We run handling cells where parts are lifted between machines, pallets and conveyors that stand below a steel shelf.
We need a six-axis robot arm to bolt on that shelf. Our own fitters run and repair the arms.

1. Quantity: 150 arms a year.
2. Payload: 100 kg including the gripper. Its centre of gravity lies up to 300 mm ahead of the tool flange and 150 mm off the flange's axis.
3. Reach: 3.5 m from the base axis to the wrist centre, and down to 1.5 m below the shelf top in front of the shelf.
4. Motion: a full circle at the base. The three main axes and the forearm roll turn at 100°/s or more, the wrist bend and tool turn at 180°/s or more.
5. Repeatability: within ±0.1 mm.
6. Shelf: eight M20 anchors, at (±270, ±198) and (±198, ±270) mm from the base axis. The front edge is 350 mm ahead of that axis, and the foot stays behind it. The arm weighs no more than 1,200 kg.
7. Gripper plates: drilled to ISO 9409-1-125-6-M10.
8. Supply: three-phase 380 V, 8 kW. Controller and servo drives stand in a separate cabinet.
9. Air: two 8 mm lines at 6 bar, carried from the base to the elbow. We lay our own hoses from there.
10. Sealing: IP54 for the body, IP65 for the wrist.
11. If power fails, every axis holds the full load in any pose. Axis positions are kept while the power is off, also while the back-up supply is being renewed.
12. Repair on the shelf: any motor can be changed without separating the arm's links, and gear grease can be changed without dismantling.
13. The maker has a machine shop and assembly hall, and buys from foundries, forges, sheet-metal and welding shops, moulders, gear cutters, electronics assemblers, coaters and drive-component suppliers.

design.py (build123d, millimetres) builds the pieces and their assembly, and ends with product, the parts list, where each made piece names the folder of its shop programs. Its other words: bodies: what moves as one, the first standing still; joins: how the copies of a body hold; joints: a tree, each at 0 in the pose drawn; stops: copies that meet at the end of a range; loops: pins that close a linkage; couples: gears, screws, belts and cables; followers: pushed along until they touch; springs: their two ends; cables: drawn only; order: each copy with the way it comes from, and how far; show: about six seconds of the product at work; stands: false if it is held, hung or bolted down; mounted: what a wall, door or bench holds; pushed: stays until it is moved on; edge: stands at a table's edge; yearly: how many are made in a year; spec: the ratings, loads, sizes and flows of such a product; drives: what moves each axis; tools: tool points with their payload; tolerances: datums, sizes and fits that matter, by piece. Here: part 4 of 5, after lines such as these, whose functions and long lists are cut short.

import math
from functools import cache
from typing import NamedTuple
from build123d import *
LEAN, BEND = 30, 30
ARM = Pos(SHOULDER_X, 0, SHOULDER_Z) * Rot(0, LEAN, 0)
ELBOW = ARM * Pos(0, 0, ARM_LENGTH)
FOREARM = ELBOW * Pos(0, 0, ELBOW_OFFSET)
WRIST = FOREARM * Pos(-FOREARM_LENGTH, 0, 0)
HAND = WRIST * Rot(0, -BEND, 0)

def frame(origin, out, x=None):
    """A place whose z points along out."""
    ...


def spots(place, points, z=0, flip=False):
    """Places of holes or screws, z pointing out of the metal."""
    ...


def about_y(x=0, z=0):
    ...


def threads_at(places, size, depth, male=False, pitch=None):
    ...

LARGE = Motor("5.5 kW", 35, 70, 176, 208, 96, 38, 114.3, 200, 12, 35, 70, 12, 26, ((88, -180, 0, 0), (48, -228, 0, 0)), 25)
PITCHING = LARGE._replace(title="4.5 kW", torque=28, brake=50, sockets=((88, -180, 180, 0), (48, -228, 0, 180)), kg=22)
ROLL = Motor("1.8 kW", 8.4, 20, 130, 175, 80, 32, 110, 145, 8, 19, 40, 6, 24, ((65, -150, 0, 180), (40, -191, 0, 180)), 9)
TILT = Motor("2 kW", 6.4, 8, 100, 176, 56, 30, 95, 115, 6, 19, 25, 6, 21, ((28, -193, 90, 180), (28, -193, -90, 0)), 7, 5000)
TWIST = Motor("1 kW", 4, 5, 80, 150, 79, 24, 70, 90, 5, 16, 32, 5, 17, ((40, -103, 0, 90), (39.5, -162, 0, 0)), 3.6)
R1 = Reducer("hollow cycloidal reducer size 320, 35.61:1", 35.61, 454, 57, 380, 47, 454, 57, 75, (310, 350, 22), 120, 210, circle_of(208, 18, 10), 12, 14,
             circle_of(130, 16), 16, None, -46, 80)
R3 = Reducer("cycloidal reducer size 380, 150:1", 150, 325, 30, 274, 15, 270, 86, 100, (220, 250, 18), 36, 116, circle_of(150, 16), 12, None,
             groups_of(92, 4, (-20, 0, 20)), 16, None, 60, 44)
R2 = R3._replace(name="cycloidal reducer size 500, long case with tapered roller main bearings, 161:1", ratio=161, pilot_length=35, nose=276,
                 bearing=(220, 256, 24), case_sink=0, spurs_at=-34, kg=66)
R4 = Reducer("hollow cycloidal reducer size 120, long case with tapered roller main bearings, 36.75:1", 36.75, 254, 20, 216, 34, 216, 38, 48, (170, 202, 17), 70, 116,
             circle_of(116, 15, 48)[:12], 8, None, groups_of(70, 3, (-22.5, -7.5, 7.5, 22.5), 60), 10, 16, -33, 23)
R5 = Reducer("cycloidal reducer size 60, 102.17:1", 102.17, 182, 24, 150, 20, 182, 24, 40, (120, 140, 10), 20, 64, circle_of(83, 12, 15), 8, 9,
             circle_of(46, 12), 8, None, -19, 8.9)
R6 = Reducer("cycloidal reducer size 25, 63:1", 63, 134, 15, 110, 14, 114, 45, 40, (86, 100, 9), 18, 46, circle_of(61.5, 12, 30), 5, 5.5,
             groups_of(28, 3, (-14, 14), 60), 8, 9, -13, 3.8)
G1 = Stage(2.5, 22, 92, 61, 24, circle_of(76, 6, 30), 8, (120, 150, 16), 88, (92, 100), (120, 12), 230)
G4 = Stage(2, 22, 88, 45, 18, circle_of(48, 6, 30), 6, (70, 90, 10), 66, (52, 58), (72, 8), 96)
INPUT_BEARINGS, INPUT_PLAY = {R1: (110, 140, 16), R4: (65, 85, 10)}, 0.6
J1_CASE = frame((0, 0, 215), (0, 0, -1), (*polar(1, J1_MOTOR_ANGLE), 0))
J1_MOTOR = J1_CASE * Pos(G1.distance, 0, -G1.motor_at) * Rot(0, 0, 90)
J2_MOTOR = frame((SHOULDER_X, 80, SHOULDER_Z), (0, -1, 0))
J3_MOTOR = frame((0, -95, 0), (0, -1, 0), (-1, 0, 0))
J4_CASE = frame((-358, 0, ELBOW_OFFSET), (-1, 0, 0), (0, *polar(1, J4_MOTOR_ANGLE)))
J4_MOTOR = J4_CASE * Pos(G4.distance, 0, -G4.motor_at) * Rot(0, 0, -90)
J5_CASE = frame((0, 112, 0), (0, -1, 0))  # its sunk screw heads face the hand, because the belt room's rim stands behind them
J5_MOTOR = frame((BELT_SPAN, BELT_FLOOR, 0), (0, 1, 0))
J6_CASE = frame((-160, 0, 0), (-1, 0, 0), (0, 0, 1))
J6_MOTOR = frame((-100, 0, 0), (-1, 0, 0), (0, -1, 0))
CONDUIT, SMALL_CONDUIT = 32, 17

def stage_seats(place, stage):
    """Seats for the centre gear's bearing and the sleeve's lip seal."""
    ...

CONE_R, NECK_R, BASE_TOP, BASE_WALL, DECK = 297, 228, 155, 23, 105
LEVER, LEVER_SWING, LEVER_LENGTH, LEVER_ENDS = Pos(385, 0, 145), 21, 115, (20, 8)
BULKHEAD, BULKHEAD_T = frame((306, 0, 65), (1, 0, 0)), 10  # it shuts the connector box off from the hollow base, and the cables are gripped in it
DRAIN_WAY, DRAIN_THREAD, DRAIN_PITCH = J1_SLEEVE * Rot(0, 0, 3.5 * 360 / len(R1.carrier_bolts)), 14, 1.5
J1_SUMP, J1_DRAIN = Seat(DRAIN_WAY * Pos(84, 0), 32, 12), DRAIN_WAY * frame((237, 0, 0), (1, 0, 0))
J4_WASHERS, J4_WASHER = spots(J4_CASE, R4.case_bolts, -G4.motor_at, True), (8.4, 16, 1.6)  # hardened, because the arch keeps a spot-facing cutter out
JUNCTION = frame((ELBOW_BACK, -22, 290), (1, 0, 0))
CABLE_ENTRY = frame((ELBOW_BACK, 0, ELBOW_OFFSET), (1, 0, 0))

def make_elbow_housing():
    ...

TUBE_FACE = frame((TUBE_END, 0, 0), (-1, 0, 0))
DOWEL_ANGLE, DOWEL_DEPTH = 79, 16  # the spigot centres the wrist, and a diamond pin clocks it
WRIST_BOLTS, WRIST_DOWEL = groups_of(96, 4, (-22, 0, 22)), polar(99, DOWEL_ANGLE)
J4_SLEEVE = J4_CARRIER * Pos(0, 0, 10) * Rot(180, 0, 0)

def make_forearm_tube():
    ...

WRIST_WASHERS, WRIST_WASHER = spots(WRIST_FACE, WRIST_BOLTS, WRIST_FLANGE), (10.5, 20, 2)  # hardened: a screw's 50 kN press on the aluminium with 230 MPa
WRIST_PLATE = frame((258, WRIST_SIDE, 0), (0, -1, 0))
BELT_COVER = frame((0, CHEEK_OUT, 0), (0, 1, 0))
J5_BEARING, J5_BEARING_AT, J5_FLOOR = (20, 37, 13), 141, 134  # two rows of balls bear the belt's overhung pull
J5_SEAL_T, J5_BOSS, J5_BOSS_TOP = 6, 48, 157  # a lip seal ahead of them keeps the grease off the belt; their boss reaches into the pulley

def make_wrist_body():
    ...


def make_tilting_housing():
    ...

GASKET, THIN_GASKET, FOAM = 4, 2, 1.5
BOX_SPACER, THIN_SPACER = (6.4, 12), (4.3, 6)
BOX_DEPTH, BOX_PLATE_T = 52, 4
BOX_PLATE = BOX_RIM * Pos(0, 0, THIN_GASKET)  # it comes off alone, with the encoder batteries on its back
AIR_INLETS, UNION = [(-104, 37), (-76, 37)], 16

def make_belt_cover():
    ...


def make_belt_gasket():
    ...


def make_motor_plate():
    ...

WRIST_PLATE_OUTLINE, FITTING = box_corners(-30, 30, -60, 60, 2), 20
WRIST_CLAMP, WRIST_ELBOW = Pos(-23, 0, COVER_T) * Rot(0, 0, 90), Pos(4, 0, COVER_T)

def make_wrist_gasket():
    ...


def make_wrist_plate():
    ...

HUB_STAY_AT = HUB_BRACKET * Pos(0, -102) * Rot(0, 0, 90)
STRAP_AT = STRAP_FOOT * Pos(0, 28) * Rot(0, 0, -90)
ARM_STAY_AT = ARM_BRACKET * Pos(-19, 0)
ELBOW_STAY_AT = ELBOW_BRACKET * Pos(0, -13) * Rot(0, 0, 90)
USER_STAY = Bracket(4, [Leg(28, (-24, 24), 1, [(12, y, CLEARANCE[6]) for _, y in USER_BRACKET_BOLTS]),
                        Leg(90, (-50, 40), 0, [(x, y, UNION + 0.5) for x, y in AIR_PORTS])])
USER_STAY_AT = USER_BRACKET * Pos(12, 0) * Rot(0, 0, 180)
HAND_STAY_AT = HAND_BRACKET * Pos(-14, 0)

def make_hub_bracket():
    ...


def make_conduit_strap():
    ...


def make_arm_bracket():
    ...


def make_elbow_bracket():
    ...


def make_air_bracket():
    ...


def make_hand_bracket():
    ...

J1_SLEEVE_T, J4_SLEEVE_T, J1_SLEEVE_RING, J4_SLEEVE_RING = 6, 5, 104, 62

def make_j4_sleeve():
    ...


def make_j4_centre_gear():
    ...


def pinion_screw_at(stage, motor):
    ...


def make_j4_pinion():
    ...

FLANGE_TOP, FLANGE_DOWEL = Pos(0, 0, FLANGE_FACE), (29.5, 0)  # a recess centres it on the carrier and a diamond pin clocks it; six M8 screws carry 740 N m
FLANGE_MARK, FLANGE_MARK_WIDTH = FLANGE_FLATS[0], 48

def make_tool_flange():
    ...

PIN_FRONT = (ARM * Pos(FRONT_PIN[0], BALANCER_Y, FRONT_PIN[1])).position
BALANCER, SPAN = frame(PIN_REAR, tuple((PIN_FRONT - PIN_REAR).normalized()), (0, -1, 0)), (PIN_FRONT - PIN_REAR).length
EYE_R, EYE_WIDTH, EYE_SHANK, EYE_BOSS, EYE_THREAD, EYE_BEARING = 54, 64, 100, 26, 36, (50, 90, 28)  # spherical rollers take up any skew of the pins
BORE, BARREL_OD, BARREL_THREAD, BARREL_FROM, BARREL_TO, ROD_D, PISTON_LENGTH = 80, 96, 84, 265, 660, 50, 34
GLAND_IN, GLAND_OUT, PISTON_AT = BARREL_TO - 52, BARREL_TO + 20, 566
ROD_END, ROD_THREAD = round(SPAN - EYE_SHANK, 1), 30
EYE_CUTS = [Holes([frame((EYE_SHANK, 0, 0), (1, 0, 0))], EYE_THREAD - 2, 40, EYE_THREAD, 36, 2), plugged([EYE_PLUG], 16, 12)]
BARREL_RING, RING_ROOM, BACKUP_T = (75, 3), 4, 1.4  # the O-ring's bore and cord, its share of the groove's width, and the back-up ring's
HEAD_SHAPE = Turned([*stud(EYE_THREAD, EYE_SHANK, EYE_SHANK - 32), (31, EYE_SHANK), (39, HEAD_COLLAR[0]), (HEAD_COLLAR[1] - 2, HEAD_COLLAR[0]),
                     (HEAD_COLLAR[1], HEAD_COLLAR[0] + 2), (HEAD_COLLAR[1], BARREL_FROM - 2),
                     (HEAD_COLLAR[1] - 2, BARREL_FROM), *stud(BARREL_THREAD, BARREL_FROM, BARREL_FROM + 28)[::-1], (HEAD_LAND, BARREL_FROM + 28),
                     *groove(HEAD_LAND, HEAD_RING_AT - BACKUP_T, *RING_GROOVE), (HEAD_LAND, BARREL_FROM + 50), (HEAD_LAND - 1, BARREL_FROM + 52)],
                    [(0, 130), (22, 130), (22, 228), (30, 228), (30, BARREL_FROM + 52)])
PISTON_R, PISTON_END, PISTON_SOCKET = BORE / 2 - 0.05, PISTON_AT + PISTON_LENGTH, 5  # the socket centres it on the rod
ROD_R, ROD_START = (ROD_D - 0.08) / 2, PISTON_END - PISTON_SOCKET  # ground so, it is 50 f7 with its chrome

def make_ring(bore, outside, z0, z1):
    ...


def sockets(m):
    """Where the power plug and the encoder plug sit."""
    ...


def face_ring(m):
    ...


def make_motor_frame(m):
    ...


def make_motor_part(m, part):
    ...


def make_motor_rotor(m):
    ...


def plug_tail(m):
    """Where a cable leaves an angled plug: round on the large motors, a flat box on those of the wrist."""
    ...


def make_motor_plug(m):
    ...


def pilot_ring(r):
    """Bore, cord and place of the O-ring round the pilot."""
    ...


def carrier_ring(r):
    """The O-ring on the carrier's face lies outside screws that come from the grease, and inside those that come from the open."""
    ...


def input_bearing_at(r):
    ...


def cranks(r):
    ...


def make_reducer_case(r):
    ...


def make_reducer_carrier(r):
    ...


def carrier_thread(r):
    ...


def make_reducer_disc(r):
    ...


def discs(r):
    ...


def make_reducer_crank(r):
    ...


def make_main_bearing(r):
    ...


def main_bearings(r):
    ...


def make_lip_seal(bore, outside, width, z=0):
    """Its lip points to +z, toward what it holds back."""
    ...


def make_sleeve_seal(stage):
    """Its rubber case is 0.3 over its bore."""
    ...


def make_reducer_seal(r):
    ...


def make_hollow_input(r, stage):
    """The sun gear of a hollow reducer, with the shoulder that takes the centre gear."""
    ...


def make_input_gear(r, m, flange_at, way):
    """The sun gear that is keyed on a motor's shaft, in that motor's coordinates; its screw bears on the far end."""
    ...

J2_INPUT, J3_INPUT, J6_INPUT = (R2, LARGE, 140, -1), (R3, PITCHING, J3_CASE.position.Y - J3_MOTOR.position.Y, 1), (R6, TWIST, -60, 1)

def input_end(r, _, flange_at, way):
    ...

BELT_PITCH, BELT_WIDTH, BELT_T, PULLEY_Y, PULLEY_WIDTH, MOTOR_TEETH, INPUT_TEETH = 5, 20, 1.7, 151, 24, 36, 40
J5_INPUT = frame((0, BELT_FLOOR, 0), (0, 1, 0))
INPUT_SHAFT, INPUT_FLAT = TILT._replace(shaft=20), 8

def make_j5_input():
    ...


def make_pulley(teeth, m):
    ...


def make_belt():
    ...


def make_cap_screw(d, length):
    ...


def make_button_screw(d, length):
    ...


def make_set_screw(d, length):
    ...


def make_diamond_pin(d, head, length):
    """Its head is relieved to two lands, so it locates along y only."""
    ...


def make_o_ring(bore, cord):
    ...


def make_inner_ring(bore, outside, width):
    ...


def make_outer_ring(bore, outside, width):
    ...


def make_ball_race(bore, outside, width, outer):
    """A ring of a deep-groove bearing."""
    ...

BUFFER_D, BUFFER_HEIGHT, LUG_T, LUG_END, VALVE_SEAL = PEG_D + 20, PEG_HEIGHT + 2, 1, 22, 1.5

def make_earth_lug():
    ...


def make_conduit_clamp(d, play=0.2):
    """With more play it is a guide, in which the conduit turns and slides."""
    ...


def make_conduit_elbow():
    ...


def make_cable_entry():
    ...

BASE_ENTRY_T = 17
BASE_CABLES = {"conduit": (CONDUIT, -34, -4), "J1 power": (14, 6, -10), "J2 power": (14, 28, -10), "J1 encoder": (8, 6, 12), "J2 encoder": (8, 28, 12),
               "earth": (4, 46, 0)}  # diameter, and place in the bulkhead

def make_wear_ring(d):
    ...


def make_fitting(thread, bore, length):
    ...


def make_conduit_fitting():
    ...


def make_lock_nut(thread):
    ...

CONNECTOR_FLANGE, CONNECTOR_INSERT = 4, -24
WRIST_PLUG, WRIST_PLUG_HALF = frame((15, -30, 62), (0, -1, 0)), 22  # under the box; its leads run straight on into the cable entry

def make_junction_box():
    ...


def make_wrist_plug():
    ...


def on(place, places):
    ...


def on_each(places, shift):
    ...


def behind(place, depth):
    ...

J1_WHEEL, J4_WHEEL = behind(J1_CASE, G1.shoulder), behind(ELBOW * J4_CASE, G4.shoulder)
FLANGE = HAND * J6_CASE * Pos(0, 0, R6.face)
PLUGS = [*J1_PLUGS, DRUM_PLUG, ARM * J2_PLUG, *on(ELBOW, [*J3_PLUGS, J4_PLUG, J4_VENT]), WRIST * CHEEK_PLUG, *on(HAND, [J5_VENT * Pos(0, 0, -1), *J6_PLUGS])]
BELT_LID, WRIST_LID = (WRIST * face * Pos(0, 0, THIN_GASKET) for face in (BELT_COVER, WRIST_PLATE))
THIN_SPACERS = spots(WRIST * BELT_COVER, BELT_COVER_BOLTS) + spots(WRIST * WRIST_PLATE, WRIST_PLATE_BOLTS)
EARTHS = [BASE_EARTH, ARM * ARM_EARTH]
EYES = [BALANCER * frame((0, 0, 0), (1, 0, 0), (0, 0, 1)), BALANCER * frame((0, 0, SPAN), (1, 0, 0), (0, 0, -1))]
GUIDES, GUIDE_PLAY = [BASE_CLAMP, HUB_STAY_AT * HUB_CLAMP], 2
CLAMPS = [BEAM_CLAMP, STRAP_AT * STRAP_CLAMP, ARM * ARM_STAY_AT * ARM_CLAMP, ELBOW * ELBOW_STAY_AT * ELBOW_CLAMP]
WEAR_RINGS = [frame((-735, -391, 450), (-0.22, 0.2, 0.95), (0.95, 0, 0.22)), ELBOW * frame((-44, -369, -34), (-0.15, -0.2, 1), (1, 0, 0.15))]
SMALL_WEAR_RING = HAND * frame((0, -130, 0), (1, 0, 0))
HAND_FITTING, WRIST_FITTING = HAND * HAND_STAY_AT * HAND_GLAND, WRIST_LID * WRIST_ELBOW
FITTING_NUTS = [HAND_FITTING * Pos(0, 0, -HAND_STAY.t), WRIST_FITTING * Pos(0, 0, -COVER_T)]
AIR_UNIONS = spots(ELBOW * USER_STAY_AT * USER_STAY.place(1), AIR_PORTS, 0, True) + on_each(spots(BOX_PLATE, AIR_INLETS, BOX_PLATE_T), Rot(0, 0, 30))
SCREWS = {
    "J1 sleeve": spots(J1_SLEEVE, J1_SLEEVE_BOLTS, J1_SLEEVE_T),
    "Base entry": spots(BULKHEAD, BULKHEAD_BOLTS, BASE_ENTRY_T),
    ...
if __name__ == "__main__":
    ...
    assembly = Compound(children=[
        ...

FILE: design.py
        ELBOW * make_elbow_housing(),  # Elbow housing-1
        ELBOW * J3_MOTOR * make_motor_frame(PITCHING),  # J3 motor frame-1
        ELBOW * J3_MOTOR * make_motor_rotor(PITCHING),  # J3 motor rotor-1
        ELBOW * J3_MOTOR * make_motor_part(PITCHING, "stator"),  # J3 motor stator-1
        ELBOW * J3_MOTOR * make_motor_part(PITCHING, "brake"),  # J3 motor brake-1
        ELBOW * J3_MOTOR * make_motor_part(PITCHING, "encoder"),  # J3 motor encoder-1
        ELBOW * J3_MOTOR * make_motor_part(PITCHING, "front bearing"),  # J3 motor front bearing-1
        ELBOW * J3_MOTOR * make_motor_part(PITCHING, "rear bearing"),  # J3 motor rear bearing-1
        *[place * make_motor_plug(PITCHING) for place in on(ELBOW * J3_MOTOR, sockets(PITCHING))],  # J3 motor plug
        ELBOW * J3_MOTOR * Pos(0, 0, -0.75) * make_o_ring(face_ring(PITCHING), 2.5),  # J3 motor O-ring-1
        ELBOW * J3_MOTOR * make_input_gear(*J3_INPUT),  # J3 reducer input-1
        ELBOW * J3_MOTOR * input_end(*J3_INPUT) * make_cap_screw(12, 70),  # J3 input screw, thread lock-1
        *[place * make_cap_screw(12, 30) for place in SCREWS["J3 motor"]],  # J3 motor screw
        # J4
        ELBOW * J4_CASE * make_reducer_case(R4),  # J4 reducer case-1
        ELBOW * J4_CASE * make_reducer_carrier(R4),  # J4 reducer carrier-1
        *[place * make_reducer_disc(R4) for place in on(ELBOW * J4_CASE, discs(R4))],  # J4 reducer disc
        *[place * make_reducer_crank(R4) for place in on(ELBOW * J4_CASE, cranks(R4))],  # J4 reducer crankshaft
        *[place * make_main_bearing(R4) for place in on(ELBOW * J4_CASE, main_bearings(R4))],  # J4 reducer main bearing
        ELBOW * J4_CASE * make_reducer_seal(R4),  # J4 reducer lip seal-1
        ELBOW * J4_CASE * pilot_ring(R4)[2] * make_o_ring(*pilot_ring(R4)[:2]),  # J4 case O-ring-1
        ELBOW * J4_CASE * carrier_ring(R4)[2] * make_o_ring(*carrier_ring(R4)[:2]),  # J4 carrier O-ring-1
        ELBOW * J4_CASE * make_hollow_input(R4, G4),  # J4 reducer input-1
        ELBOW * J4_CASE * Pos(0, 0, input_bearing_at(R4)) * make_inner_ring(*INPUT_BEARINGS[R4]),  # J4 input bearing inner ring-1
        ELBOW * J4_CASE * Pos(0, 0, input_bearing_at(R4)) * make_outer_ring(*INPUT_BEARINGS[R4]),  # J4 input bearing outer ring-1
        *[place * make_ring(*J4_WASHER[:2], 0, J4_WASHER[2]) for place in on(ELBOW, J4_WASHERS)],  # J4 case washer
        *[place * make_cap_screw(8, 110) for place in SCREWS["J4 case"]],  # J4 case screw
        *[place * make_cap_screw(10, 90) for place in SCREWS["J4 carrier"]],  # J4 carrier screw
        J4_WHEEL * make_j4_centre_gear(),  # J4 centre gear-1
        *[place * make_cap_screw(6, 20) for place in SCREWS["J4 gear"]],  # J4 gear screw, thread lock
        behind(ELBOW * J4_CASE, G4.bearing_at) * make_ball_race(*G4.bearing, outer=False),  # J4 gear bearing inner ring-1
        behind(ELBOW * J4_CASE, G4.bearing_at) * make_ball_race(*G4.bearing, outer=True),  # J4 gear bearing outer ring-1
        stage_seats(ELBOW * J4_CASE, G4)[-1].place * make_sleeve_seal(G4),  # J4 sleeve seal-1
        ELBOW * J4_MOTOR * make_motor_frame(ROLL),  # J4 motor frame-1
        ELBOW * J4_MOTOR * make_motor_rotor(ROLL),  # J4 motor rotor-1
        ELBOW * J4_MOTOR * make_motor_part(ROLL, "stator"),  # J4 motor stator-1
        ELBOW * J4_MOTOR * make_motor_part(ROLL, "brake"),  # J4 motor brake-1
        ELBOW * J4_MOTOR * make_motor_part(ROLL, "encoder"),  # J4 motor encoder-1
        ELBOW * J4_MOTOR * make_motor_part(ROLL, "front bearing"),  # J4 motor front bearing-1
        ELBOW * J4_MOTOR * make_motor_part(ROLL, "rear bearing"),  # J4 motor rear bearing-1
        *[place * make_motor_plug(ROLL) for place in on(ELBOW * J4_MOTOR, sockets(ROLL))],  # J4 motor plug
        ELBOW * J4_MOTOR * Pos(0, 0, -0.75) * make_o_ring(face_ring(ROLL), 2.5),  # J4 motor O-ring-1
        ELBOW * J4_MOTOR * make_j4_pinion(),  # J4 pinion-1
        ELBOW * J4_MOTOR * Pos(0, 0, pinion_screw_at(G4, ROLL)) * make_cap_screw(6, 16),  # J4 pinion screw, thread lock-1
        *[place * make_cap_screw(8, 25) for place in SCREWS["J4 motor"]],  # J4 motor screw
        FOREARM * make_forearm_tube(),  # Forearm tube-1
        FOREARM * J4_SLEEVE * make_j4_sleeve(),  # J4 sleeve-1
        FOREARM * J4_SLEEVE * Pos(0, 0, 0.75) * make_o_ring(J4_SLEEVE_RING, 2),  # J4 sleeve O-ring-1
        *[place * make_cap_screw(4, 12) for place in SCREWS["J4 sleeve"]],  # J4 sleeve screw
        # J5
        WRIST * make_wrist_body(),  # Wrist body-1
        FOREARM * TUBE_FACE * Pos(*WRIST_DOWEL, -14) * Rot(0, 0, DOWEL_ANGLE) * make_diamond_pin(8, 7.94, 28),  # Wrist dowel-1

        *[place * make_ring(*WRIST_WASHER[:2], 0, WRIST_WASHER[2]) for place in on(WRIST, WRIST_WASHERS)],  # Wrist washer
        *[place * make_cap_screw(10, 45) for place in SCREWS["Wrist"]],  # Wrist screw
        WRIST * J5_CASE * make_reducer_case(R5),  # J5 reducer case-1
        WRIST * J5_CASE * make_reducer_carrier(R5),  # J5 reducer carrier-1
        *[place * make_reducer_disc(R5) for place in on(WRIST * J5_CASE, discs(R5))],  # J5 reducer disc
        *[place * make_reducer_crank(R5) for place in on(WRIST * J5_CASE, cranks(R5))],  # J5 reducer crankshaft
        *[place * make_main_bearing(R5) for place in on(WRIST * J5_CASE, main_bearings(R5))],  # J5 reducer main bearing
        WRIST * J5_CASE * make_reducer_seal(R5),  # J5 reducer lip seal-1
        WRIST * J5_CASE * pilot_ring(R5)[2] * make_o_ring(*pilot_ring(R5)[:2]),  # J5 case O-ring-1
        WRIST * J5_CASE * carrier_ring(R5)[2] * make_o_ring(*carrier_ring(R5)[:2]),  # J5 carrier O-ring-1
        WRIST * J5_INPUT * make_j5_input(),  # J5 reducer input-1
        WRIST * frame((0, J5_BEARING_AT, 0), (0, 1, 0)) * make_inner_ring(*J5_BEARING),  # J5 input bearing inner ring-1
        WRIST * frame((0, J5_BEARING_AT, 0), (0, 1, 0)) * make_outer_ring(*J5_BEARING),  # J5 input bearing outer ring-1
        behind(WRIST * about_y(), -J5_FLOOR - J5_SEAL_T) * make_lip_seal(J5_BEARING[0], J5_BEARING[1] + 0.3, J5_SEAL_T),  # J5 input seal-1
        *[place * make_cap_screw(8, 30) for place in SCREWS["J5 case"]],  # J5 case screw
        *[place * make_cap_screw(8, 35) for place in SCREWS["J5 carrier"]],  # J5 carrier screw
        WRIST * J5_MOTOR * make_motor_frame(TILT),  # J5 motor frame-1
        WRIST * J5_MOTOR * make_motor_rotor(TILT),  # J5 motor rotor-1
        WRIST * J5_MOTOR * make_motor_part(TILT, "stator"),  # J5 motor stator-1
        WRIST * J5_MOTOR * make_motor_part(TILT, "brake"),  # J5 motor brake-1
        WRIST * J5_MOTOR * make_motor_part(TILT, "encoder"),  # J5 motor encoder-1
        WRIST * J5_MOTOR * make_motor_part(TILT, "front bearing"),  # J5 motor front bearing-1
        WRIST * J5_MOTOR * make_motor_part(TILT, "rear bearing"),  # J5 motor rear bearing-1
        *[place * make_motor_plug(TILT) for place in on(WRIST * J5_MOTOR, sockets(TILT))],  # J5 motor plug
        WRIST * J5_MOTOR * make_motor_plate(),  # Motor plate-1
        *[place * make_cap_screw(6, 16) for place in SCREWS["J5 motor"]],  # J5 motor screw, thread lock
        *[place * make_cap_screw(6, 16) for place in SCREWS["Motor plate"]],  # Motor plate screw, thread lock
        WRIST * J5_MOTOR * make_pulley(MOTOR_TEETH, TILT),  # Motor pulley-1
        WRIST * J5_INPUT * make_pulley(INPUT_TEETH, INPUT_SHAFT),  # Input pulley-1
        *[place * make_cap_screw(6, 12) for place in SCREWS["Pulley"]],  # Pulley screw, thread lock
        WRIST * J5_INPUT * make_belt(),  # Timing belt-1
        WRIST * BELT_COVER * Pos(0, 0, (1 - FOAM) * THIN_GASKET / 2) * make_belt_gasket(),  # Belt gasket-1
        *[place * make_ring(*THIN_SPACER, 0, THIN_GASKET) for place in THIN_SPACERS],  # Cover spacer
        BELT_LID * make_belt_cover(),  # Belt cover-1
        *[place * make_button_screw(4, 12) for place in SCREWS["Belt cover"]],  # Belt cover screw, thread lock
        # J6
        HAND * make_tilting_housing(),  # Tilting housing-1
        HAND * J6_CASE * make_reducer_case(R6),  # J6 reducer case-1
        HAND * J6_CASE * make_reducer_carrier(R6),  # J6 reducer carrier-1
        *[place * make_reducer_disc(R6) for place in on(HAND * J6_CASE, discs(R6))],  # J6 reducer disc
        *[place * make_reducer_crank(R6) for place in on(HAND * J6_CASE, cranks(R6))],  # J6 reducer crankshaft
        *[place * make_main_bearing(R6) for place in on(HAND * J6_CASE, main_bearings(R6))],  # J6 reducer main bearing
        HAND * J6_CASE * make_reducer_seal(R6),  # J6 reducer lip seal-1
        HAND * J6_CASE * pilot_ring(R6)[2] * make_o_ring(*pilot_ring(R6)[:2]),  # J6 case O-ring-1
        HAND * J6_CASE * carrier_ring(R6)[2] * make_o_ring(*carrier_ring(R6)[:2]),  # J6 carrier O-ring-1
        *[place * make_cap_screw(5, 20) for place in SCREWS["J6 case"]],  # J6 case screw
        *[place * make_cap_screw(8, 55) for place in SCREWS["J6 carrier"]],  # J6 carrier screw
        HAND * J6_MOTOR * make_motor_frame(TWIST),  # J6 motor frame-1
        HAND * J6_MOTOR * make_motor_rotor(TWIST),  # J6 motor rotor-1
        HAND * J6_MOTOR * make_motor_part(TWIST, "stator"),  # J6 motor stator-1
        HAND * J6_MOTOR * make_motor_part(TWIST, "brake"),  # J6 motor brake-1
        HAND * J6_MOTOR * make_motor_part(TWIST, "encoder"),  # J6 motor encoder-1
        HAND * J6_MOTOR * make_motor_part(TWIST, "front bearing"),  # J6 motor front bearing-1
        HAND * J6_MOTOR * make_motor_part(TWIST, "rear bearing"),  # J6 motor rear bearing-1
        *[place * make_motor_plug(TWIST) for place in on(HAND * J6_MOTOR, sockets(TWIST))],  # J6 motor plug
        HAND * J6_MOTOR * Pos(0, 0, -0.75) * make_o_ring(face_ring(TWIST), 2.5),  # J6 motor O-ring-1
        HAND * J6_MOTOR * make_input_gear(*J6_INPUT),  # J6 reducer input-1
        HAND * J6_MOTOR * input_end(*J6_INPUT) * make_cap_screw(5, 30),  # J6 input screw, thread lock-1
        *[place * make_cap_screw(5, 16) for place in SCREWS["J6 motor"]],  # J6 motor screw
        FLANGE * make_tool_flange(),  # Tool flange-1
        FLANGE * Pos(*FLANGE_DOWEL, -8) * make_diamond_pin(6, 5.94, 16),  # Flange dowel-1
        FLANGE * FLANGE_MARK * make_cap_screw(5, 8),  # Zero mark screw, thread lock-1
        *[place * make_set_screw(10, 8) for place in PLUGS],  # Grease plug
        J1_DRAIN * make_set_screw(DRAIN_THREAD, 8),  # Drain plug-1
        # cable guides
        HUB_STAY_AT * make_hub_bracket(),  # Hub bracket-1
        STRAP_AT * make_conduit_strap(),  # Conduit strap-1
        *[place * make_cap_screw(8, 16) for place in SCREWS["Turret bracket"]],  # Turret bracket screw, thread lock
        ARM * ARM_STAY_AT * make_arm_bracket(),  # Arm bracket-1
        ELBOW * ELBOW_STAY_AT * make_elbow_bracket(),  # Elbow bracket-1
        ELBOW * USER_STAY_AT * make_air_bracket(),  # Air bracket-1
        *[place * make_cap_screw(6, 12) for place in SCREWS["Bracket"]],  # Bracket screw, thread lock
        *[place * make_conduit_clamp(CONDUIT, GUIDE_PLAY) for place in GUIDES],  # Conduit guide
        *[place * make_conduit_clamp(CONDUIT) for place in CLAMPS],  # Conduit clamp
        *[place * make_button_screw(4, 8) for place in SCREWS["Clamp"]],  # Clamp screw, thread lock
        *[place * make_wear_ring(CONDUIT) for place in WEAR_RINGS],  # Wear ring
        ELBOW * JUNCTION * make_junction_box(),  # Junction box-1
        ELBOW * JUNCTION * WRIST_PLUG * make_wrist_plug(),  # Wrist plug-1
        *[place * make_cap_screw(5, 12) for place in SCREWS["Junction"]],  # Junction screw, thread lock
        *[place * make_fitting(UNION, 8, 26) for place in AIR_UNIONS],  # Air union
        *[place * make_lock_nut(UNION) for place in on_each(AIR_UNIONS, Pos(0, 0, -USER_STAY.t))],  # Union nut
        ELBOW * CABLE_ENTRY * make_cable_entry(),  # Cable entry-1
        *[place * make_button_screw(4, 10) for place in SCREWS["Cable entry"]],  # Cable entry screw, thread lock
        *[place * make_earth_lug() for place in EARTHS],  # Earth lug
        *[place * make_cap_screw(6, 10) for place in SCREWS["Earth"]],  # Earth screw
        WRIST * WRIST_PLATE * Pos(0, 0, (1 - FOAM) * THIN_GASKET / 2) * make_wrist_gasket(),  # Wrist gasket-1
        WRIST_FITTING * make_conduit_elbow(),  # Conduit elbow-1
        WRIST_LID * make_wrist_plate(),  # Wrist plate-1
        *[place * make_button_screw(4, 12) for place in SCREWS["Wrist plate"]],  # Wrist plate screw, thread lock
        WRIST_LID * WRIST_CLAMP * make_conduit_clamp(SMALL_CONDUIT),  # Wrist clamp-1
        *[place * make_cap_screw(3, 6) for place in SCREWS["Wrist clamp"]],  # Wrist clamp screw, thread lock
        HAND * HAND_STAY_AT * make_hand_bracket(),  # Hand bracket-1
        *[place * make_cap_screw(5, 10) for place in SCREWS["Hand bracket"]],  # Hand bracket screw, thread lock
        HAND_FITTING * make_conduit_fitting(),  # Conduit fitting-1
        *[place * make_lock_nut(FITTING) for place in FITTING_NUTS],  # Fitting nut
        SMALL_WEAR_RING * make_wear_ring(SMALL_CONDUIT),  # Small wear ring-1
    ])


# ---------------------------------------------------------------- pieces
YELLOW, BLACK, BLACK_PLASTIC, MOTOR_BLACK = "#f4ac12 paint", "#1d1e20 paint", "#1a1a1c plastic", "#2c2d30 paint"
# The foundry treats forearm tube and wrist body to T6 before they are machined; their process sheets have no such step
IRON, CAST_ALUMINIUM, ALUMINIUM, STEEL = "ductile iron", "aluminium A356", "aluminium 6061-T6", "mild steel S235"
GEAR_STEEL, ALLOY_STEEL, SHAFT_STEEL, STRONG_STEEL = "case-hardening steel 16MnCr5", "alloy steel 42CrMo4", "steel C45", "structural steel S355"


def made(folder, material, finish, **more):
    return {"folder": folder, "material": material, "finish": finish, **more}


def bought(name, grams, finish="steel", material="steel", **more):
    return {"bought": name, "grams": round(grams), "finish": finish, "material": material, **more}


def solid_steel(name, finish="steel"):
    return {"bought": name, "finish": finish, "material": "steel"}


def screw(standard, d, length, finish="steel"):
    return {"bought": f"{standard} M{d}x{length}", "finish": finish}


def o_ring(bore, cord):
    """70 Shore; 90 Shore in the balancer."""
    return {"bought": f"ORING {bore:g}x{cord:g}", "material": "rubber NBR"}


def reducer_pieces(axis, r, input_threads=()):
    part = lambda share, *look, **more: bought(r.name, 1000 * r.kg * share, *look, **more)
    case = threads_at(spots(Pos(), r.case_bolts, 0, True), r.case_screw, r.flange_length - 2) if r.case_sink is None else []
    carrier = threads_at(spots(Pos(), r.carrier_bolts, r.face), r.carrier_screw, carrier_thread(r)) if r.carrier_sink is None else []
    return {f"{axis} reducer case": part(0.3, YELLOW, threads=case), f"{axis} reducer carrier": part(0.42, threads=carrier), f"{axis} reducer disc": part(0.06),
            f"{axis} reducer crankshaft": solid_steel(r.name), f"{axis} reducer main bearing": part(0.03),
            f"{axis} reducer lip seal": part(0.003, "black rubber", "rubber NBR"),
            f"{axis} reducer input": {**solid_steel(r.name), "threads": list(input_threads)}, f"{axis} case O-ring": o_ring(*pilot_ring(r)[:2]),
            f"{axis} carrier O-ring": o_ring(*carrier_ring(r)[:2])}


def motor_pieces(axis, m):
    part = lambda share, *look, **more: bought(m.name, 1000 * m.kg * share, *look, **more)
    plug = Pos(0, 0, m.plug / 3)
    return {f"{axis} motor frame": part(0.2, MOTOR_BLACK, "aluminium", threads=threads_at(on_each(sockets(m), plug), m.plug - 4, m.plug / 3, True, 1)),
            f"{axis} motor rotor": part(0.24, threads=threads_at([Pos(0, 0, m.shaft_length)], m.end_screw, 2.5 * m.end_screw)),
            f"{axis} motor stator": part(0.37, "copper"), f"{axis} motor brake": part(0.14), f"{axis} motor encoder": part(0.02, BLACK_PLASTIC, "PA6"),
            f"{axis} motor front bearing": solid_steel(m.name), f"{axis} motor rear bearing": solid_steel(m.name),
            f"{axis} motor plug": bought(f"keyed angled motor plug with coupling thread M{m.plug - 4}", m.plug ** 3 / 250, BLACK_PLASTIC, "PA6",
                                         threads=threads_at([plug], m.plug - 4, m.plug / 3, False, 1)),
            **({} if m is TILT else {f"{axis} motor O-ring": o_ring(face_ring(m), 2.5)})}


def sun_threads(r, stage):
    return threads_at(spots(Pos(), stage.bolts, -stage.shoulder, True), stage.screw, stage.shoulder - r.pilot_length - 2)


def fine_thread(d, z0, z1, male):
    return threads_at([Pos(0, 0, max(z0, z1))], d, abs(z1 - z0), male, 2)


HEAD_THREADS = fine_thread(EYE_THREAD, EYE_SHANK - 32, EYE_SHANK - 4, True) + fine_thread(BARREL_THREAD, BARREL_FROM + 4, BARREL_FROM + 28, True)
BARREL_THREADS = fine_thread(BARREL_THREAD, BARREL_FROM, BARREL_FROM + 30, False) + fine_thread(BARREL_THREAD, BARREL_TO - 30, BARREL_TO, False)
GLAND_THREADS = fine_thread(BARREL_THREAD, BARREL_TO - 28, BARREL_TO - 4, True)
ROD_THREADS = fine_thread(ROD_THREAD, ROD_START - 24, ROD_START - 4, True) + fine_thread(EYE_THREAD, ROD_END + 4, ROD_END + 32, True)
PISTON_THREADS = fine_thread(ROD_THREAD, PISTON_AT, ROD_START, False)
GAS_THREAD = threads_at([Pos()], 12, VALVE_SEAL + 12, True, 1.5)
JUNCTION_BOX = "cable distribution box with four glands and a keyed, latched multipole plug with screened encoder modules, IP65"

PIECES = {
    "Base": made("base", IRON, YELLOW),
    "J1 sleeve": made("j1_sleeve", ALUMINIUM, "aluminium"),
    "J1 sleeve O-ring": o_ring(J1_SLEEVE_RING, 2),
    "J1 sleeve screw": screw("ISO4762", 5, 16),
    "Stop lever": made("stop_lever", ALLOY_STEEL, "blackened steel"),
    "Lever screw, thread lock": bought("shoulder screw ISO 7379 16 x 20 M12", 80, YELLOW, threads=threads_at([Pos()], 12, 18, True)),
    "Box gasket": made("box_gasket", "foam", "black rubber"),
    "Box spacer": bought("steel spacer 6.4 x 12 x 4", 3, "zinc steel"),
    "Connector box": made("connector_box", CAST_ALUMINIUM, YELLOW),
    "Connector plate": made("connector_plate", STEEL, YELLOW),
    "Box screw": screw("ISO4762", 6, 60),
    "Base entry": bought("split cable entry frame 147 x 58 with its gasket, steel bushes and rubber grommets with strain relief, IP65", 150, BLACK_PLASTIC, "PA6"),
    "Base entry screw, thread lock": screw("ISO4762", 5, 25),
    "Plate gasket": made("plate_gasket", "foam", "black rubber"),
    "Plate spacer": solid_steel("steel spacer 4.3 x 6 x 2", "zinc steel"),
    "Plate screw, thread lock": screw("ISO4762", 4, 16, YELLOW),
    "Power connector": bought("heavy-duty connector size 24 B, keyed, sealed bulkhead housing, six modules: 6 x 70 A, 3 x 40 A, 20 x 16 A, 12 x 10 A, and earth",
                              480, YELLOW, "aluminium"),
    "Encoder connector": bought("heavy-duty connector size 10 B, keyed, sealed and screened bulkhead housing, 42 poles 10 A", 260, YELLOW, "aluminium"),
    "Connector screw, thread lock": screw("ISO4762", 4, 8, YELLOW),
    "Board standoff": {"bought": "STANDOFF M3x12"},
    "Battery board": made("battery_board", "FR4", "green plastic"),
    "Board screw, thread lock": screw("ISO4762", 3, 6),
    "J1 carrier screw": screw("ISO4762", 16, 60),
    "J1 case screw": screw("ISO4762", 12, 70),
    "J1 centre gear": made("j1_centre_gear", GEAR_STEEL, "steel"),
    "J1 gear screw, thread lock": screw("ISO4762", 8, 25),
    "J1 gear bearing inner ring": bought("ball bearing 61824, 120 x 150 x 16", 280),
    "J1 gear bearing outer ring": bought("ball bearing 61824, 120 x 150 x 16", 280),
    "J1 sleeve seal": bought("lip seal 100 x 120 x 12", 50, "black rubber", "rubber NBR"),
    "Turret": made("turret", IRON, YELLOW),
    "J1 pinion": made("j1_pinion", GEAR_STEEL, "steel"),
    "J1 pinion bearing inner ring": bought("inner ring of cylindrical roller bearing NU 1011 C3, 55 x 90 x 18", 130),
    "J1 pinion bearing outer ring": bought("outer ring and rollers of cylindrical roller bearing NU 1011 C3, 55 x 90 x 18", 270),
    "J1 pinion screw, thread lock": screw("ISO4762", 12, 110),
    "J1 motor screw": screw("ISO4762", 12, 35),
    "J2 case screw": screw("ISO4762", 12, 50),
    "J2 carrier screw": screw("ISO4762", 16, 45),
    "J2 input screw, thread lock": screw("ISO4762", 12, 130),
    "J2 motor screw": screw("ISO4762", 12, 35),
    "Lower arm": made("lower_arm", IRON, YELLOW),
    "Stop buffer": bought("polyurethane buffer cap 64 x 22, steel washer moulded in", 60, "#f4ac12 plastic", "TPU"),
    "Buffer screw, thread lock": screw("ISO7380", 6, 12),
    "Balancer eye": made("balancer_eye", IRON, BLACK),
    "Eye bearing inner ring": bought("sealed spherical roller bearing BS2-2210-2RS, 50 x 90 x 28", 350),
    "Eye bearing outer ring": bought("sealed spherical roller bearing BS2-2210-2RS, 50 x 90 x 28", 350),
    "Eye circlip": bought("circlip DIN 472 90 x 3", 31, "blackened steel", "spring steel", flexible=True),
    "Eye plug": bought("taper screw plug DIN 906 M10 x 1", 3, threads=threads_at([Pos()], 10, 8, True, 1)),
    "Pin spacer": made("pin_spacer", SHAFT_STEEL, "blackened steel"),
    "Balancer head": made("balancer_head", SHAFT_STEEL, BLACK, threads=HEAD_THREADS),
    "Head O-ring": o_ring(*BARREL_RING),
    "Back-up ring": bought(f"scarf-cut PTFE back-up ring {BARREL_RING[0]} x {BORE} x {BACKUP_T}", 2, "white plastic", "PTFE", flexible=True),
    "Valve seal": bought("bonded seal washer 12.7 x 18 x 1.5", 1, "zinc steel"),
    "Fill valve": bought("nitrogen fill valve M12 x 1.5, 400 bar", 30, threads=GAS_THREAD),
    "Burst disc": bought("burst disc plug M12 x 1.5, opens at 360 bar", 30, threads=GAS_THREAD),
    "Pressure gauge": bought("miniature pressure gauge 23 mm, M12 x 1.5, 400 bar", 45, threads=GAS_THREAD),
    "Balancer barrel": made("balancer_barrel", STRONG_STEEL, BLACK, threads=BARREL_THREADS),
    "Balancer gland": made("balancer_gland", SHAFT_STEEL, BLACK, threads=GLAND_THREADS),
    "Gland O-ring": o_ring(*BARREL_RING),
    "Rod seal": bought("gas-spring rod seal 50 x 60 x 11, polyurethane U-cup with acetal back-up ring, 400 bar", 10, "black rubber", "TPU"),
    "Gland circlip": bought("two-turn spiral circlip without lugs, 60 x 2, radial wall 4, for the groove of DIN 472", 11, "blackened steel", "spring steel", flexible=True),
    "Rod bush": bought("plain bush 50 x 55 x 40, PTFE lined", 125, "bronze", "phosphor bronze"),
    "Rod wiper": bought("rod wiper 50 x 58 x 7, steel cased", 10, "black rubber", "rubber NBR"),
    "Piston rod": made("piston_rod", "hardened shaft steel", "chrome", threads=ROD_THREADS),
    "Piston": made("piston", "phosphor bronze", "bronze", threads=PISTON_THREADS),
    "Boot": bought("vented rubber bellows 50 x 74, 90 to 330 long, with two band clamps", 130, "black rubber", "rubber NBR"),
    "Front pin": made("front_pin", ALLOY_STEEL, "blackened steel"),
    "Pin lock screw, thread lock": screw("ISO4026", 10, 30),
    "Pin cap": bought("sealing cap 100 x 10, rubber on a steel cup, ribbed rim", 70, "black rubber", "rubber NBR"),
    "Rear pin": made("rear_pin", ALLOY_STEEL, "blackened steel"),
    "Rear pin screw, thread lock": screw("ISO4762", 6, 12, "blackened steel"),
    "J3 case screw": screw("ISO4762", 12, 60),
    "J3 carrier screw": screw("ISO4762", 16, 60),
    "Head cover": made("head_cover", STEEL, YELLOW),
    "Head cover screw, thread lock": screw("ISO7380", 4, 10, YELLOW),
    "Elbow housing": made("elbow_housing", IRON, YELLOW),
    "J3 input screw, thread lock": screw("ISO4762", 12, 70),
    "J3 motor screw": screw("ISO4762", 12, 30),
    "J4 case washer": bought("hardened washer ISO 7089 M8, 300 HV", 2),
    "J4 case screw": screw("ISO4762", 8, 110),
    "J4 carrier screw": screw("ISO4762", 10, 90),
    "J4 centre gear": made("j4_centre_gear", GEAR_STEEL, "steel"),
    "J4 gear screw, thread lock": screw("ISO4762", 6, 20),
    "J4 gear bearing inner ring": bought("ball bearing 61814, 70 x 90 x 10", 70),
    "J4 gear bearing outer ring": bought("ball bearing 61814, 70 x 90 x 10", 70),
    "J4 sleeve seal": bought("lip seal 58 x 72 x 8", 15, "black rubber", "rubber NBR"),
    "J4 pinion": made("j4_pinion", GEAR_STEEL, "steel"),
    "J4 pinion screw, thread lock": screw("ISO4762", 6, 16),
    "J4 motor screw": screw("ISO4762", 8, 25),
    "Forearm tube": made("forearm_tube", CAST_ALUMINIUM, YELLOW),
    "J4 sleeve": made("j4_sleeve", ALUMINIUM, "aluminium"),
    "J4 sleeve O-ring": o_ring(J4_SLEEVE_RING, 2),
    "J4 sleeve screw": screw("ISO4762", 4, 12),
    "Wrist body": made("wrist_body", CAST_ALUMINIUM, YELLOW),
    "Wrist dowel": solid_steel("diamond locating pin 8 x 28, hardened, shank m6, head 7.94"),
    "Wrist washer": bought("hardened washer ISO 7089 M10, 300 HV", 4, YELLOW),
    "Wrist screw": screw("ISO4762", 10, 45, YELLOW),
    "J5 input bearing inner ring": bought("sealed double-row ball bearing 3904 2RS, 20 x 37 x 13", 25),
    "J5 input bearing outer ring": bought("sealed double-row ball bearing 3904 2RS, 20 x 37 x 13", 25),
    "J5 input seal": bought("lip seal 20 x 37 x 6", 8, "black rubber", "rubber FKM"),
    "J5 case screw": screw("ISO4762", 8, 30, YELLOW),
    "J5 carrier screw": screw("ISO4762", 8, 35),
    "Motor plate": made("motor_plate", STEEL, "zinc steel"),
    "J5 motor screw, thread lock": screw("ISO4762", 6, 16),
    "Motor plate screw, thread lock": screw("ISO4762", 6, 16),
    "Motor pulley": bought("timing pulley HTD 5M, 36 teeth, flanged, keyed bore 19", 150, "aluminium", "aluminium"),
    "Input pulley": bought("timing pulley HTD 5M, 40 teeth, recessed, bore 20 with a flat", 360),
    "Pulley screw, thread lock": screw("ISO4762", 6, 12),
    "Timing belt": bought("toothed belt HTD 620-5M-20, 5 mm pitch", 50, "black rubber", "rubber CR"),
    "Belt gasket": made("belt_gasket", "foam", "black rubber"),
    "Cover spacer": solid_steel("steel spacer 4.3 x 6 x 2", "zinc steel"),
    "Belt cover": made("belt_cover", "aluminium 5052-H32", YELLOW),
    "Belt cover screw, thread lock": screw("ISO7380", 4, 12, YELLOW),
    "Tilting housing": made("tilting_housing", IRON, YELLOW),
    "J6 case screw": screw("ISO4762", 5, 20, YELLOW),
    "J6 carrier screw": screw("ISO4762", 8, 55),
    "J6 input screw, thread lock": screw("ISO4762", 5, 30),
    "J6 motor screw": screw("ISO4762", 5, 16),
    "Tool flange": made("tool_flange", ALLOY_STEEL, "#3a3b3e paint"),
    "Flange dowel": solid_steel("diamond locating pin 6 x 16, hardened, shank m6, head 5.94"),
    "Zero mark screw, thread lock": screw("ISO4762", 5, 8),
    "Grease plug": bought("taper screw plug DIN 906 M10 x 1", 3, YELLOW, threads=threads_at([Pos()], 10, 8, True, 1)),
    "Drain plug": bought("taper screw plug DIN 906 M14 x 1.5", 8, YELLOW, threads=threads_at([Pos()], DRAIN_THREAD, 8, True, DRAIN_PITCH)),
    "Hub bracket": made("hub_bracket", STEEL, BLACK),
    "Conduit strap": made("conduit_strap", STEEL, BLACK),
    "Turret bracket screw, thread lock": screw("ISO4762", 8, 16),
    "Arm bracket": made("arm_bracket", STEEL, BLACK),
    "Elbow bracket": made("elbow_bracket", STEEL, BLACK),
    "Air bracket": made("air_bracket", STEEL, "#6b6d70 paint"),
    "Bracket screw, thread lock": screw("ISO4762", 6, 12),
    "Conduit guide": bought("conduit guide 32 with a sliding bore of 34, steel bushes in its ears", 25, BLACK_PLASTIC, "PA6"),
    "Conduit clamp": bought("conduit clamp 32, steel bushes in its ears", 25, BLACK_PLASTIC, "PA6"),
    "Clamp screw, thread lock": screw("ISO7380", 4, 8, "blackened steel"),
    "Wear ring": bought("conduit wear ring 32", 20, BLACK_PLASTIC, "PA6"),
    "Junction box": bought(JUNCTION_BOX, 450, BLACK_PLASTIC, "PA6-GF30"),
    "Wrist plug": bought(JUNCTION_BOX, 150, BLACK_PLASTIC, "PA6-GF30"),
    "Junction screw, thread lock": screw("ISO4762", 5, 12),
    "Air union": bought("push-in bulkhead union M16 x 1.5 for 8 mm hose", 40, "nickel", "brass", threads=threads_at([Pos()], 16, 9, True, 1.5)),
    "Union nut": bought("lock nut M16 x 1.5", 5, "nickel", "brass", threads=threads_at([Pos()], 16, 4, False, 1.5)),
    "Cable entry": bought("split cable entry 70 with rubber grommets for 17, 11 and 6 mm, IP65", 45, BLACK_PLASTIC, "PA6"),
    "Cable entry screw, thread lock": screw("ISO7380", 4, 10),
    "Earth lug": bought("serrated ring cable lug M6, 4 mm2", 3, "copper", "copper"),
    "Earth screw": screw("ISO4762", 6, 10, YELLOW),
    "Wrist gasket": made("wrist_gasket", "foam", "black rubber"),
    "Conduit elbow": bought("conduit elbow M20 x 1.5 with its seal, IP66", 15, BLACK_PLASTIC, "PA6", threads=threads_at([Pos()], FITTING, 9, True, 1.5)),
    "Wrist plate": made("wrist_plate", STEEL, "#3a3b3e paint"),
    "Wrist plate screw, thread lock": screw("ISO7380", 4, 12),
    "Wrist clamp": bought("conduit clamp 17, steel bushes in its ears", 8, BLACK_PLASTIC, "PA6"),
    "Wrist clamp screw, thread lock": screw("ISO4762", 3, 6),
    "Hand bracket": made("hand_bracket", STRONG_STEEL, "#3a3b3e paint"),
    "Hand bracket screw, thread lock": screw("ISO4762", 5, 10),
    "Conduit fitting": bought("conduit fitting M20 x 1.5 with a sealing insert for two 6 mm cables, IP66", 10, BLACK_PLASTIC, "PA6",
                              threads=threads_at([Pos()], 20, 9, True, 1.5)),
    "Fitting nut": bought("lock nut M20 x 1.5", 4, BLACK_PLASTIC, "PA6", threads=threads_at([Pos()], 20, 4, False, 1.5)),
    "Small wear ring": bought("conduit wear ring 17", 4, BLACK_PLASTIC, "PA6"),
    **reducer_pieces("J1", R1, sun_threads(R1, G1)), **reducer_pieces("J2", R2), **reducer_pieces("J3", R3), **reducer_pieces("J4", R4, sun_threads(R4, G4)),
    **{f"{axis} input bearing {side} ring": solid_steel(r.name) for axis, r in (("J1", R1), ("J4", R4)) for side in ("inner", "outer")},
    **reducer_pieces("J5", R5, threads_at([Pos(0, 0, INPUT_SHAFT.shaft_length)], 6, 15)), **reducer_pieces("J6", R6),
    **motor_pieces("J1", LARGE), **motor_pieces("J2", LARGE), **motor_pieces("J3", PITCHING), **motor_pieces("J4", ROLL), **motor_pieces("J5", TILT),
    **motor_pieces("J6", TWIST),
}
PIECES["Balancer eye"]["threads"] = [thread for cut in EYE_CUTS for thread in threads_at(cut.places, cut.thread, cut.thread_depth, False, cut.pitch)]


# ---------------------------------------------------------------- what moves as one
def one(*names):
    return [f"{name}-1" for name in names]


def each(name, last, first=1):
    return [f"{name}-{k}" for k in range(first, last + 1)]


def screw_piece(name):
    return next(known for known in PIECES if known.startswith(f"{name} screw"))


def screws(*names):
    return [copy for name in names for copy in each(screw_piece(name), len(SCREWS[name]) if name in SCREWS else 1)]


def case_of(axis):
    return one(f"{axis} reducer case", f"{axis} reducer lip seal")


def carrier_of(axis):
    return one(f"{axis} reducer carrier") + each(f"{axis} reducer disc", 2) + each(f"{axis} reducer crankshaft", 3) + each(f"{axis} reducer main bearing", 2)


def motor_of(axis):
    return one(*[f"{axis} motor {part}" for part in ("frame", "stator", "brake", "encoder", "front bearing", "rear bearing")])


def fixed_side(axis, side):
    """A motor with its fittings, and the side of its reducer that is bolted to the same link."""
    return motor_of(axis) + each(f"{axis} motor plug", 2) + screws(f"{axis} motor") + one(f"{axis} motor O-ring") * (axis != "J5") + bolted(axis, side)


def bolted(axis, side):
    return (case_of if side == "case" else carrier_of)(axis) + one(f"{axis} {side} O-ring") + screws(f"{axis} {side}")


BODIES = {
    "base": one("Base"),
    "stop lever": one("Stop lever"),
    "turret": [*one("Turret", "J1 gear bearing outer ring", "J1 pinion bearing outer ring", "J1 sleeve seal", "Rear pin", "Eye bearing inner ring", "Hub bracket", "Conduit strap"),
               *fixed_side("J1", "case"), *fixed_side("J2", "carrier"),
               *screws("Rear pin", "Turret bracket"), *each("Pin spacer", 2), *each("Conduit clamp", 2), "Conduit guide-2", *each("Grease plug", 3),
               *screws("Clamp")[2:8], "Wear ring-1"],
    "J1 input": one("J1 reducer input", "J1 centre gear", "J1 gear bearing inner ring", "J1 input bearing inner ring") + screws("J1 gear"),
    "J1 rotor": one("J1 motor rotor", "J1 pinion", "J1 pinion bearing inner ring") + screws("J1 pinion"),
    "J2 rotor": one("J2 motor rotor", "J2 reducer input") + screws("J2 input"),
    "balancer": [*one("Balancer eye", "Eye bearing outer ring", "Eye circlip", "Eye plug", "Balancer head", "Head O-ring", "Fill valve", "Burst disc",
                      "Pressure gauge", "Balancer barrel", "Balancer gland", "Gland O-ring", "Rod seal", "Gland circlip", "Rod bush", "Rod wiper"),
                 *each("Valve seal", 3), *each("Back-up ring", 2)],
    "balancer rod": [*one("Piston rod", "Piston", "Boot"), "Balancer eye-2", "Eye bearing outer ring-2", "Eye circlip-2", "Eye plug-2"],
    "lower arm": [*one("Lower arm", "Front pin", "Pin cap", "Head cover", "Arm bracket"), *bolted("J2", "case"), *bolted("J3", "carrier"),
                  *screws("Head cover", "Pin lock", "Buffer"), "Eye bearing inner ring-2",
                  *each("Stop buffer", 3), *each("Pin spacer", 4, 3), "Conduit clamp-3", "Grease plug-4", *screws("Clamp")[8:10], *screws("Bracket")[:2],
                  "Earth lug-2", "Earth screw-2"],

    "elbow": [*one("Elbow housing", "J4 gear bearing outer ring", "J4 sleeve seal", "Elbow bracket", "Air bracket", "Junction box", "Cable entry"),
              *fixed_side("J3", "case"), *fixed_side("J4", "case"),
              *screws("Junction", "Cable entry"), *each("Air union", 2), *each("Union nut", 2), "Conduit clamp-4", *each("Grease plug", 8, 5),
              *screws("Clamp")[10:], *screws("Bracket")[2:], "Wear ring-2", "Wrist plug-1", *each("J4 case washer", len(J4_WASHERS))],
    "J3 rotor": one("J3 motor rotor", "J3 reducer input") + screws("J3 input"),
    "J4 input": one("J4 reducer input", "J4 centre gear", "J4 gear bearing inner ring", "J4 input bearing inner ring") + screws("J4 gear"),
    "J4 rotor": one("J4 motor rotor", "J4 pinion") + screws("J4 pinion"),
    "forearm": [*one("Forearm tube", "J4 sleeve", "J4 sleeve O-ring", "Wrist body", "Wrist dowel", "J5 input bearing outer ring", "Motor plate", "Timing belt",
                     "J5 input seal", "Belt gasket", "Belt cover", "J4 input bearing outer ring"),
                *one("Wrist gasket", "Wrist plate", "Wrist clamp", "Conduit elbow"), *each("Cover spacer", len(THIN_SPACERS)), "Fitting nut-2", "Grease plug-9",
                *each("Wrist washer", len(WRIST_WASHERS)),
                *bolted("J4", "carrier"), *fixed_side("J5", "case"), *screws("J4 sleeve", "Wrist", "Motor plate", "Belt cover", "Wrist plate", "Wrist clamp")],
    "J5 input": one("J5 reducer input", "J5 input bearing inner ring", "Input pulley") + screws("Pulley")[1:],
    "J5 rotor": one("J5 motor rotor", "Motor pulley") + screws("Pulley")[:1],
    "hand": [*one("Tilting housing", "Hand bracket", "Conduit fitting", "Fitting nut", "Small wear ring"), *bolted("J5", "carrier"), *fixed_side("J6", "case"),
             *screws("Hand bracket"), *each("Grease plug", 12, 10)],
    "J6 rotor": one("J6 motor rotor", "J6 reducer input") + screws("J6 input"),
    "flange": one("Tool flange", "Flange dowel") + screws("Zero mark") + bolted("J6", "carrier"),
}


def point(place):
    return [round(v, 3) for v in place.position]


def heading(place, way=1):
    return [round(way * v, 6) for v in Plane(place).z_dir]


def hinge(name, on_body, moves, place, *ends):
    return {"name": name, "type": "hinge", "on": on_body, "moves": moves, "at": point(place), "axis": heading(place), **({"range": list(ends)} if ends else {})}


ACROSS = frame((0, 0, 0), (0, -1, 0))
JOINTS = [
    hinge("J1", "base", "turret", Pos(0, 0, BASE_TOP), -180, 180),
    hinge("J2", "turret", "lower arm", ARM * ACROSS, -40 + LEAN, 170 + LEAN),
    hinge("J3", "lower arm", "elbow", ELBOW * ACROSS, -95, 80),
    hinge("J4", "elbow", "forearm", ELBOW * J4_CASE, -200, 200),
    hinge("J5", "forearm", "hand", WRIST * ACROSS, -130 - BEND, 130 - BEND),
    hinge("J6", "hand", "flange", FLANGE, -360, 360),
    hinge("J1 input", "turret", "J1 input", J1_CASE), hinge("J1 rotor", "turret", "J1 rotor", J1_MOTOR),
    hinge("J2 rotor", "turret", "J2 rotor", J2_MOTOR), hinge("J3 rotor", "elbow", "J3 rotor", behind(ELBOW * J3_MOTOR, 0)),
    hinge("J4 input", "elbow", "J4 input", ELBOW * J4_CASE), hinge("J4 rotor", "elbow", "J4 rotor", ELBOW * J4_MOTOR),
    hinge("J5 input", "forearm", "J5 input", behind(WRIST * J5_INPUT, 0)), hinge("J5 rotor", "forearm", "J5 rotor", behind(WRIST * J5_MOTOR, 0)),
    hinge("J6 rotor", "hand", "J6 rotor", HAND * J6_MOTOR),
    hinge("stop lever", "base", "stop lever", LEVER, -LEVER_SWING, LEVER_SWING),
    hinge("balancer", "turret", "balancer", EYES[0], -10, 10),
    {"name": "balancer rod", "type": "slide", "on": "balancer", "moves": "balancer rod", "at": list(PIN_FRONT), "axis": heading(BALANCER),
     "range": [HEAD_SHAPE.outside[-1][1] - PISTON_AT, GLAND_IN - PISTON_END]},
]


def reduction(axis, follows, ratio, output="carrier"):
    return {"follows": follows, "drive": axis, "ratio": ratio, "between": one(f"{axis} reducer input", f"{axis} reducer {output}"), "unit": True}


def spur_pair(axis, stage):
    return {"follows": f"{axis} rotor", "drive": f"{axis} input", "ratio": -stage.wheel / stage.pinion, "between": one(f"{axis} pinion", f"{axis} centre gear")}


COUPLES = [
    reduction("J1", "J1 input", R1.ratio), spur_pair("J1", G1), reduction("J2", "J2 rotor", 1 - R2.ratio, "case"), reduction("J3", "J3 rotor", R3.ratio),
    reduction("J4", "J4 input", R4.ratio), spur_pair("J4", G4), reduction("J5", "J5 input", R5.ratio), reduction("J6", "J6 rotor", R6.ratio),
    {"follows": "J5 rotor", "drive": "J5 input", "between": one("Motor pulley", "Input pulley"), "belt": "Timing belt-1"},
]

EFFICIENCY, OVERLOAD = 0.85, 3  # of the gearing; of the motors, for a few seconds


def drive(axis, motor, ratio, reducer_torque, speed):
    """Torques (N m) are the lower of what motor and gearing give and what the reducer bears; speed is in degrees a second."""
    geared = motor.torque * ratio * EFFICIENCY
    return {"joint": axis, "by": one(f"{axis} motor stator", f"{axis} motor rotor"), "rated": int(min(geared, reducer_torque)),
            "peak": int(min(OVERLOAD * geared, 2.5 * reducer_torque)), "speed": speed, "brake": True}


# With the balancer, J2 holds 4.3 kN m at worst; its brake holds the arm even if the gas is lost. J5 holds 100 kg up to 350 mm ahead of the flange
DRIVES = [drive("J1", LARGE, R1.ratio * G1.wheel / G1.pinion, 3136, 120), drive("J2", LARGE, R2.ratio - 1, 4900, 110),
          drive("J3", PITCHING, R3.ratio, 3724, 120),
          drive("J4", ROLL, R4.ratio * G4.wheel / G4.pinion, 1176, 120), drive("J5", TILT, R5.ratio * INPUT_TEETH / MOTOR_TEETH, 600, 200),
          drive("J6", TWIST, R6.ratio, 245, 285)]

JOINS = [*[[*one(f"{axis} sleeve seal", housing), "press"] for axis, housing in (("J1", "Turret"), ("J4", "Elbow housing"))],
         *[[*one(f"{axis} gear bearing inner ring", f"{axis} reducer input"), "press"] for axis in ("J1", "J4")],
         [*one("J1 input bearing inner ring", "J1 reducer input"), "press"],
         [*one("J5 input bearing outer ring", "Wrist body"), "glue"],  # retaining compound, which holds when the aluminium is warm
         [*one("J5 input bearing inner ring", "J5 reducer input"), "press"], [*one("Pin cap", "Lower arm"), "press"],
         *[[f"Eye bearing outer ring-{k}", f"Balancer eye-{k}", "press"] for k in (1, 2)],
         [*one("J1 pinion bearing inner ring", "J1 pinion"), "press"], [*one("J1 pinion bearing outer ring", "Turret"), "press"],
         [*one("J5 input seal", "Wrist body"), "press"],
         *[[f"Pin spacer-{k}", f"Eye bearing inner ring-{(k + 1) // 2}", "press"] for k in (1, 2, 3, 4)],
         *[[*one(seal, "Balancer gland"), "press"] for seal in ("Rod seal", "Rod wiper")], [*one("Gland circlip", "Balancer gland"), "clamp"],
         *[[f"Eye circlip-{k}", f"Balancer eye-{k}", "clamp"] for k in (1, 2)],
         [*one("Wrist dowel", "Forearm tube"), "press"], [*one("Flange dowel", "J6 reducer carrier"), "press"], [*one("Rod bush", "Balancer gland"), "press"],
         [*one("Boot", "Piston rod"), "press"],  # both cuffs are stretched on and banded, the other one on the gland
         *[[copy, "Connector plate-1", "press"] for copy in each("Board standoff", 4)]]


# ---------------------------------------------------------------- cables
def via(body, place, *points):
    """Points of a cable's way, in a link's coordinates; three more numbers give its heading there."""
    ways = [(place * Pos(*p[3:])).position - place.position if p[3:] else None for p in points]
    return [(body, (place * Pos(*p[:3])).position, way) for p, way in zip(points, ways)]


def through(body, place, way=1, half=0):
    """Straight through a clamp or ring, or into a plug."""
    return via(body, place, *[(0, 0, way * z, 0, 0, way) for z in sorted({-half, half})])


def into_plug(body, place, m, k):
    return through(body, place * sockets(m)[k] * plug_tail(m), -1)


def cable(d, *stretches, finish="black rubber"):
    stops = [stop for stretch in stretches for stop in stretch]
    ways = [way or (stops[k + 1][1] - p).normalized() + (p - stops[k - 1][1]).normalized() for k, (_, p, way) in enumerate(stops)]
    return {"d": d, "finish": finish,
            "through": [[body, [round(v, 1) for v in p], [round(v, 3) for v in way.normalized()]] for (body, p, _), way in zip(stops, ways)]}


def insert(y, z):
    return via("base", Pos(), (BOX_PLATE.position.X + BOX_PLATE_T + CONNECTOR_INSERT, y, z, -1, 0, 0))


def bulkhead(name, *depths):
    """Through a grommet of the base's cable entry, inward."""
    _, x, y = BASE_CABLES[name]
    return via("base", BULKHEAD, *[(x, y, z, 0, 0, -1) for z in depths or (BASE_ENTRY_T, -BULKHEAD_T)])


def into_conduit(y, z):
    """Side by side in its mouth."""
    return [(body, at + Vector(0, y, z), way) for body, at, way in bulkhead("conduit", BASE_ENTRY_T)]


# Every lead and hose lies in a service loop in the connector box, 195 to 345 long, so the plate comes 80 mm off for a change of cells with all of them slack.
# The thick jackets of J1's and J2's power cables end in their grommets; only their cores go on, in a sleeve
SERVICE_LOOPS = {
    "cores 1": [(356, 36, 92), (339, 53, 89), (333, 73, 72), (341, 80, 50), (358, 71, 33), (375, 38, 27), (377, -4, 30), (362, -32, 55)],
    "cores 2": [(353, 27, 99), (336, 52, 99), (337, 78, 82), (350, 84, 55), (378, 56, 30), (388, 28, 27), (384, -2, 38), (359, -27, 64)],
    "J3 encoder": [(384, -118, 66), (373, -117, 44), (379, -105, 26), (395, -76, 24), (395, -57, 23), (381, -41, 24), (365, -35, 32), (346, -39, 46)],
    "J4 encoder": [(382, -110, 58), (375, -102, 37), (382, -81, 23), (391, -52, 29), (385, -37, 32), (373, -30, 38), (359, -31, 45), (346, -37, 53)],
    "J5 encoder": [(382, -107, 71), (376, -85, 59), (383, -58, 65), (390, -36, 73), (391, -16, 69), (382, -5, 59), (365, -5, 50), (337, -23, 54)],
    "J6 encoder": [(376, -94, 50), (371, -69, 38), (386, -32, 39), (392, -9, 39), (388, 5, 46), (376, 12, 54), (363, 9, 59), (341, -18, 62)],
    "air 1": [(400, -97, 105), (388, -77, 108), (386, -62, 110), (391, -22, 106), (388, -6, 93), (381, -2, 73), (367, -12, 56), (345, -28, 50)],
    "air 2": [(394, -69, 101), (382, -53, 103), (383, -15, 110), (382, 0, 103), (379, 9, 87), (372, 7, 70), (361, -5, 59), (341, -28, 59)],
    "J1 power": [(369, 48, 83), (358, 70, 74), (362, 84, 55), (375, 83, 37), (387, 68, 27), (395, 36, 32), (374, 9, 46), (358, 2, 52)],
    "J2 power": [(381, 114, 67), (372, 106, 46), (379, 91, 28), (399, 64, 25), (404, 47, 33), (398, 31, 45), (381, 23, 54), (343, 26, 54)],
    "J1 encoder": [(380, -96, 75), (367, -76, 56), (370, -58, 47), (388, -30, 48), (391, -10, 54), (382, 7, 60), (367, 14, 66), (340, 9, 76)],
    "J2 encoder": [(389, -73, 67), (357, -82, 73), (340, -76, 83), (333, -62, 92), (338, -42, 100), (353, -19, 99), (357, 1, 92), (347, 20, 82)],
    "earth": [(381, 69, 83), (379, 55, 81), (385, 38, 66), (393, 20, 59), (387, -5, 69), (372, -24, 74), (335, -14, 67), (364, 40, 60)],
}


def loop(name):
    return via("base", Pos(), *SERVICE_LOOPS[name])
